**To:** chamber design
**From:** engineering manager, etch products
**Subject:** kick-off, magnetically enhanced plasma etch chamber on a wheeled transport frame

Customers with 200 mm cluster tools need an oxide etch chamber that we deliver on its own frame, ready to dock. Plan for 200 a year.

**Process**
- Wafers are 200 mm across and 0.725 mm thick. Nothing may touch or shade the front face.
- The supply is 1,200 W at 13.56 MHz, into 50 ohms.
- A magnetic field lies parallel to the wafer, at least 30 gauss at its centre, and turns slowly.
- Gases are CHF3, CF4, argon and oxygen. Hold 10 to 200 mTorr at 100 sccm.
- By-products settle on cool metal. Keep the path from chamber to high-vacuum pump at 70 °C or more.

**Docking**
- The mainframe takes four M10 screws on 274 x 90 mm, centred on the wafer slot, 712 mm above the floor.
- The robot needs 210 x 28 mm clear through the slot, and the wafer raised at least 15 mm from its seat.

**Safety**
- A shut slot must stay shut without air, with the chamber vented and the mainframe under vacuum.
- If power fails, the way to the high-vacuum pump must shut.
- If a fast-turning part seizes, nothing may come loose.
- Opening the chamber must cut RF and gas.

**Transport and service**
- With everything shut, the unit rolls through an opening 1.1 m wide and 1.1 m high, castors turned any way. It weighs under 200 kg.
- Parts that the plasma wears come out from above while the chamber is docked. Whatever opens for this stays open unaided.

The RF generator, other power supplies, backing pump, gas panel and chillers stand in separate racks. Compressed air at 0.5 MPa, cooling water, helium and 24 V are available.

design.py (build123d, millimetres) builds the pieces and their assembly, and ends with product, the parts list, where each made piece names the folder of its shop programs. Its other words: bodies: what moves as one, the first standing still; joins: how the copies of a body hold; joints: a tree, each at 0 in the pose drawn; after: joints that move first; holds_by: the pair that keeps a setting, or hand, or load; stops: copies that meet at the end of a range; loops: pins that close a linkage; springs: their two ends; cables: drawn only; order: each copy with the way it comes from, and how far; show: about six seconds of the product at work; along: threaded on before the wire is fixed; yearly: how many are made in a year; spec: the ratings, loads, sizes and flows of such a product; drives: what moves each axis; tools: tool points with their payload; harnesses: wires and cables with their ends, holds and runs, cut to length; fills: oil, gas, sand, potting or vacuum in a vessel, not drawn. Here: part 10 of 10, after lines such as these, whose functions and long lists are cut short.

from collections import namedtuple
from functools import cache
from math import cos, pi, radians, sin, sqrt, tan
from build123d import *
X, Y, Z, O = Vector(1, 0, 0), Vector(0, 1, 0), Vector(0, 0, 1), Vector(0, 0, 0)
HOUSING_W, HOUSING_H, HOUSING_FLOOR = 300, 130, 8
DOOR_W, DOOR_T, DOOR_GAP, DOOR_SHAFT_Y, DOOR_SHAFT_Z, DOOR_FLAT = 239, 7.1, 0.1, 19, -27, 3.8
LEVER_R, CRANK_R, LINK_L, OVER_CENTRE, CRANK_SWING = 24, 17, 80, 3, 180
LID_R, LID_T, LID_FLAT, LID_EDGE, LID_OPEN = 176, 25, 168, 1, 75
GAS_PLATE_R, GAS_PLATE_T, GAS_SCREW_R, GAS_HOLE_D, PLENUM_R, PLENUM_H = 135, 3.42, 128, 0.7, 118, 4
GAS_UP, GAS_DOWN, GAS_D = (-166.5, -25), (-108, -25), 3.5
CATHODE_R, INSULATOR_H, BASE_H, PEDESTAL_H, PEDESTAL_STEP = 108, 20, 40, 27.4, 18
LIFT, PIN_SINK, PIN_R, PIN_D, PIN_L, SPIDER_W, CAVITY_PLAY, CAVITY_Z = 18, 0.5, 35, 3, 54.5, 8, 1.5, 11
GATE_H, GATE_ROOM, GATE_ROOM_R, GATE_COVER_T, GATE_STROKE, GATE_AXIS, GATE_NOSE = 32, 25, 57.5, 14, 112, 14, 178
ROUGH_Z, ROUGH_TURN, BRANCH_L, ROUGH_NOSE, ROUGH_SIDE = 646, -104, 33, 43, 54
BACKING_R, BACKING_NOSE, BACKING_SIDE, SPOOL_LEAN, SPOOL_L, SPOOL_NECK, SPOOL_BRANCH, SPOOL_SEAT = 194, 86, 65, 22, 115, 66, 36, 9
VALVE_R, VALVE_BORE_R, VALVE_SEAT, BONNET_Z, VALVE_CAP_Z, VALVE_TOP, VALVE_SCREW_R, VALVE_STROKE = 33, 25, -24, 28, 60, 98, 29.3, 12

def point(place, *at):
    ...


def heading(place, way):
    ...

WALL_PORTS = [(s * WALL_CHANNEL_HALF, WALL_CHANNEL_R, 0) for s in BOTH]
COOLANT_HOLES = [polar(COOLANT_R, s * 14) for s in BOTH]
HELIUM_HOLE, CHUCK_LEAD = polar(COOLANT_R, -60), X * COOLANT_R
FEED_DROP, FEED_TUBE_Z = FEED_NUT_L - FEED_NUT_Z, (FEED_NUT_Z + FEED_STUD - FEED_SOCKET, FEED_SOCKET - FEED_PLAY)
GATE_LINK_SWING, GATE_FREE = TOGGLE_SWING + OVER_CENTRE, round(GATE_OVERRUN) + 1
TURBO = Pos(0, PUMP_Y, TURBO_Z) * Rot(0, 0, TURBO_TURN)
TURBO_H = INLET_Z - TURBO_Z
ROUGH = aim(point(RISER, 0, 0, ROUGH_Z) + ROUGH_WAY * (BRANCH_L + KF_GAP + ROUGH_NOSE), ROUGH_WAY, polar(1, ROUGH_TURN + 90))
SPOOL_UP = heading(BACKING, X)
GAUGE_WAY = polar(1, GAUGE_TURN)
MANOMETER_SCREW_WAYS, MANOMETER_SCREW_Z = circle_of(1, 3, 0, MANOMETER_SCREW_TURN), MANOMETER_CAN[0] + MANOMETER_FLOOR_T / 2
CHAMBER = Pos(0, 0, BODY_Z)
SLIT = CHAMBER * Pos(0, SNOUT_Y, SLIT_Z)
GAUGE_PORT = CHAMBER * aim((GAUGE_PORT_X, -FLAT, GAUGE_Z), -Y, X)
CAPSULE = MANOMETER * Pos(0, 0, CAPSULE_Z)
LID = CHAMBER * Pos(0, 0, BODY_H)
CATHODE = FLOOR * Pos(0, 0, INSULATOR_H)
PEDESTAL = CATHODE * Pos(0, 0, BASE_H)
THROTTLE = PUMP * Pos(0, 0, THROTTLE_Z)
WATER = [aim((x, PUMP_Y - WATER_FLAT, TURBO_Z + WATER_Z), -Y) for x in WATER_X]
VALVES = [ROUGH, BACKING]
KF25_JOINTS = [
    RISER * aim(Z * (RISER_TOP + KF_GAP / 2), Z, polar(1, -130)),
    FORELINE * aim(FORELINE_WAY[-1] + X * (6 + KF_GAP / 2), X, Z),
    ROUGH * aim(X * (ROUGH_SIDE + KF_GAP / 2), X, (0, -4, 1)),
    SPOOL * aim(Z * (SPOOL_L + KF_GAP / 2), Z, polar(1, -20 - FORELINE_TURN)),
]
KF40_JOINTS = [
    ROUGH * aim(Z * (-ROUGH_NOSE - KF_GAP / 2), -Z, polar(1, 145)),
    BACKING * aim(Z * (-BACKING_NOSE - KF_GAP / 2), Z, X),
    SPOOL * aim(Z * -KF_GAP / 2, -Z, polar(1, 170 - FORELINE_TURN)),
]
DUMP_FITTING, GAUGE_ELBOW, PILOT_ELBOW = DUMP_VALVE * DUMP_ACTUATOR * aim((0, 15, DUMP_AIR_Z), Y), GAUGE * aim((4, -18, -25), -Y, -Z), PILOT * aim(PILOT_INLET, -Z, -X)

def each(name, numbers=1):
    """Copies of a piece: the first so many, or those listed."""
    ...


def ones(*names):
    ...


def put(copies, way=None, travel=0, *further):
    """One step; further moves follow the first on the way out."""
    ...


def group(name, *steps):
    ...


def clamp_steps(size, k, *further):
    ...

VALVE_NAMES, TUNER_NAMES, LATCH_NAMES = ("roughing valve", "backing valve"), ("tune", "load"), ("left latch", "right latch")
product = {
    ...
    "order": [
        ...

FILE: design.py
        put("@foreline", SPOOL_UP, 15), *clamp_steps(40, 3, heading(KF40_JOINTS[2], Y) * 24, X * 160), put("Pipe saddle-1", Z, 35), put(each("Saddle screw", 2), Z, 35),
        *[put(f"KF25 ring-{k}", heading(joint, Z), 10) for k, joint in enumerate(KF25_JOINTS[1:], 2)],
        put("KF25 blank-2", X, 10), put("Metal hose-1", (heading(ROUGH, X) + SPOOL_UP).normalized(), 20),
        *clamp_steps(25, 2), *clamp_steps(25, 3, heading(KF25_JOINTS[2], Y) * 9, heading(KF25_JOINTS[2], X) * -85, Y * -130), *clamp_steps(25, 4),
        put(each("Water hose", 2), -Y, 30),
        # manometer, pilot air and plugs
        group("electrodes", put("Electrode disc-1"), put(ones("Centre electrode", "Ring electrode"), -Z, 5), put(each("Electrode pin", 2), Z, 15)),
        group("capsule cover", put("Capsule cover-1"), put(each("Feedthrough", 2) + ones("Capsule earth pin", "Pinch-off tube"), Z, 10)),
        group("capsule", put("Capsule base-1"), put("Manometer tube-1", -Z, 10), put("Capsule baffle-1", Z, 10), put("Diaphragm-1", Z, 10), put("Capsule ring-1", Z, 10), put("@electrodes", Z, 20),
              put("Wave spring-1", Z, 40), put("@capsule cover", Z, 40), put("Getter-1", Z, 35)),
        group("manometer fitting", put("Manometer gland-1"), put("Manometer nut-1", Z, 60)),
        group("manometer board", put("Manometer board-1"), put("Manometer socket-1", Z, 10)),
        group("manometer", put("@capsule"), put("Manometer floor-1", -Z, 35), put("@manometer fitting", -Z, 10), put("Collar set screw-1", Y, 35), put("Capsule heater-1", Z, 50),
              put(each("Manometer pillar", 3), Z, 60), put("@manometer board", Z, 15), put(each("Cover screw", range(11, 14)), Z, 20), put("Manometer can-1", Z, 85),
              *[put(f"Manometer screw-{k}", out, 10) for k, out in enumerate(MANOMETER_SCREW_WAYS, 1)], put(each("Screw lock", 2), Z, 15)),
        put("Face seal gasket-2", -GAUGE_WAY, 10), put(ones("Gauge valve", "Gauge valve cap"), -GAUGE_WAY, 25), put("Push elbow-1", -Y, 15), put("Manometer gasket-1", Z, 10),
        put("@manometer", Z, 25), put(ones("Plug shell", "Manometer plug"), Z, 15), put(each("Plug screw", 2), Z, 10, Y * -60),
        group("manifold", put("Pilot manifold-1"), put("Push elbow-8", -X, 20)),
        put("@manifold", -Z, 40), put(each("Manifold screw", 2), -Z, 50), put(each("Push elbow", (2, 3)), -X, 15), put(["Lift restrictor-1", "Push elbow-4"], Y, 15),
        put(each("Tie base", 2), Z, 15),
        put("Tie base-3", X, 10), put("Tie base-4", -X, 10),
        put("Push elbow-5", -Z, 15), put("Push fitting-1", heading(DUMP_FITTING, Z), 15),
        put(each("Inline plug", 3), -Y, 40), put("Inline plug-4", X, 40), put("Inline plug-5", -Z, 40), put("Small plug-2", -Y, 20),
    ],
    "show": [
        {"move": {"roughing valve": VALVE_STROKE}, "seconds": 0.3},
        {"move": {"roughing valve": 0, "backing valve": VALVE_STROKE, "pump rotor": 360}, "seconds": 0.4},
        {"move": {"gate": GATE_FREE, "gate link 1": GATE_LINK_SWING, "pump rotor": 540}, "seconds": 0.2},
        {"move": {"gate": GATE_STROKE, "throttle": 90, "pump rotor": 1080}, "seconds": 0.6},
        {"move": {"door crank": CRANK_SWING, "lift": LIFT, "pump rotor": 1800}, "seconds": 0.7},
        {"move": {"door crank": 0, "lift": 0, "pump rotor": 2520}, "seconds": 0.7},
        {"move": {"throttle": 25, "tune": 540, "load": -360, "fan 1": 1440, "fan 2": 1440, "pump rotor": 3600}, "seconds": 1, "steady": True},
        {"move": {"gate": GATE_FREE}, "seconds": 0.4},
        {"move": {"gate": 0, "gate link 1": 0, **dict.fromkeys(LATCH_NAMES, 90)}, "seconds": 0.3},
        {"move": {"lid": LID_OPEN}, "seconds": 1.2},
        {"move": {"lift": LIFT}, "seconds": 0.6},
    ],
    "spec": {
        "grams": 170000,
        "wafer": 200, "mbar": 1e-5, "bake_c": 80, "range_c": [15, 80], "rpm": 48000, "watts": 1200,
        "vacuum": ones("Body", "Lid", "Slit housing", "Pump stack", "Throttle body", "Gate body", "Gate cover", "Pump casing"),
        "hot": dict.fromkeys(each("Stack heater", 2), 80) | {"Capsule heater-1": 45},
        "meets": ["CHF3", "CF4", "O2 plasma"],
        "flows": [
            {"of": "process gas", "bar": 0.1, "in": point(CHAMBER, *GAS_UP, -15), "out": point(LID, 0, 0, PLENUM_H / 2), "bore": 3},
            *[{"of": "water", "bar": 4, "in": point(place, mouths[0]) - Z * drop, "out": point(place, mouths[1]) - Z * drop, "bore": 5}
              for place, mouths, drop in ((CHAMBER, WALL_PORTS, 28), (CATHODE, COOLANT_HOLES, FEED_DROP + 28))],
            {"of": "helium", "bar": 0.03, "in": point(CATHODE, HELIUM_HOLE - Z * FEED_DROP), "out": point(PEDESTAL, 0, 0, PEDESTAL_H - 2), "bore": 2},
            {"of": "water", "bar": 4, "in": point(WATER[0], Z * 80), "out": point(WATER[1], Z * 80), "bore": 5},
            {"of": "vacuum", "bar": 1, "in": point(THROTTLE, Z * 10), "out": point(TURBO, Z * (TURBO_H - 15)), "open": {"gate": GATE_STROKE, "gate link 1": GATE_LINK_SWING}, "shut": {"gate": 0}},
            {"of": "vacuum", "bar": 1, "in": point(GAUGE_PORT, Z * -10), "out": point(CAPSULE, Z * -1)},
            *[{"of": "vacuum", "bar": 1, "in": point(valve, Z * (3 - nose)), "out": point(valve, X * (side - 3)), "open": {name: VALVE_STROKE}, "shut": {name: 0}}
              for name, valve, nose, side in zip(VALVE_NAMES, VALVES, (ROUGH_NOSE, BACKING_NOSE), (ROUGH_SIDE, BACKING_SIDE))],
        ],
        "loads": [{"on": "Slit door-1", "newtons": 920, "way": Y, "at": point(SLIT, 0, HOUSING_FLOOR + DOOR_GAP)}],  # the chamber vented, the mainframe under vacuum
        "mates": [
            ["Pedestal-1", "wafer chuck 200"],
            ["Edge ring-1", "wafer pocket 200"],
            ["Body-1", "slit 200 low", SLIT.position, Y],
            ["Inlet flange-1", "ISO-F100 flange", point(TURBO, 0, 0, TURBO_H), Z],
            ["Exhaust flange-1", "KF40 flange"],
            ["Weld flange-1", "KF25 flange"],
            ["Weld flange-2", "KF25 flange"],
            ["Gas inlet-1", "face seal 1/4 male"],
        ],
    },
}
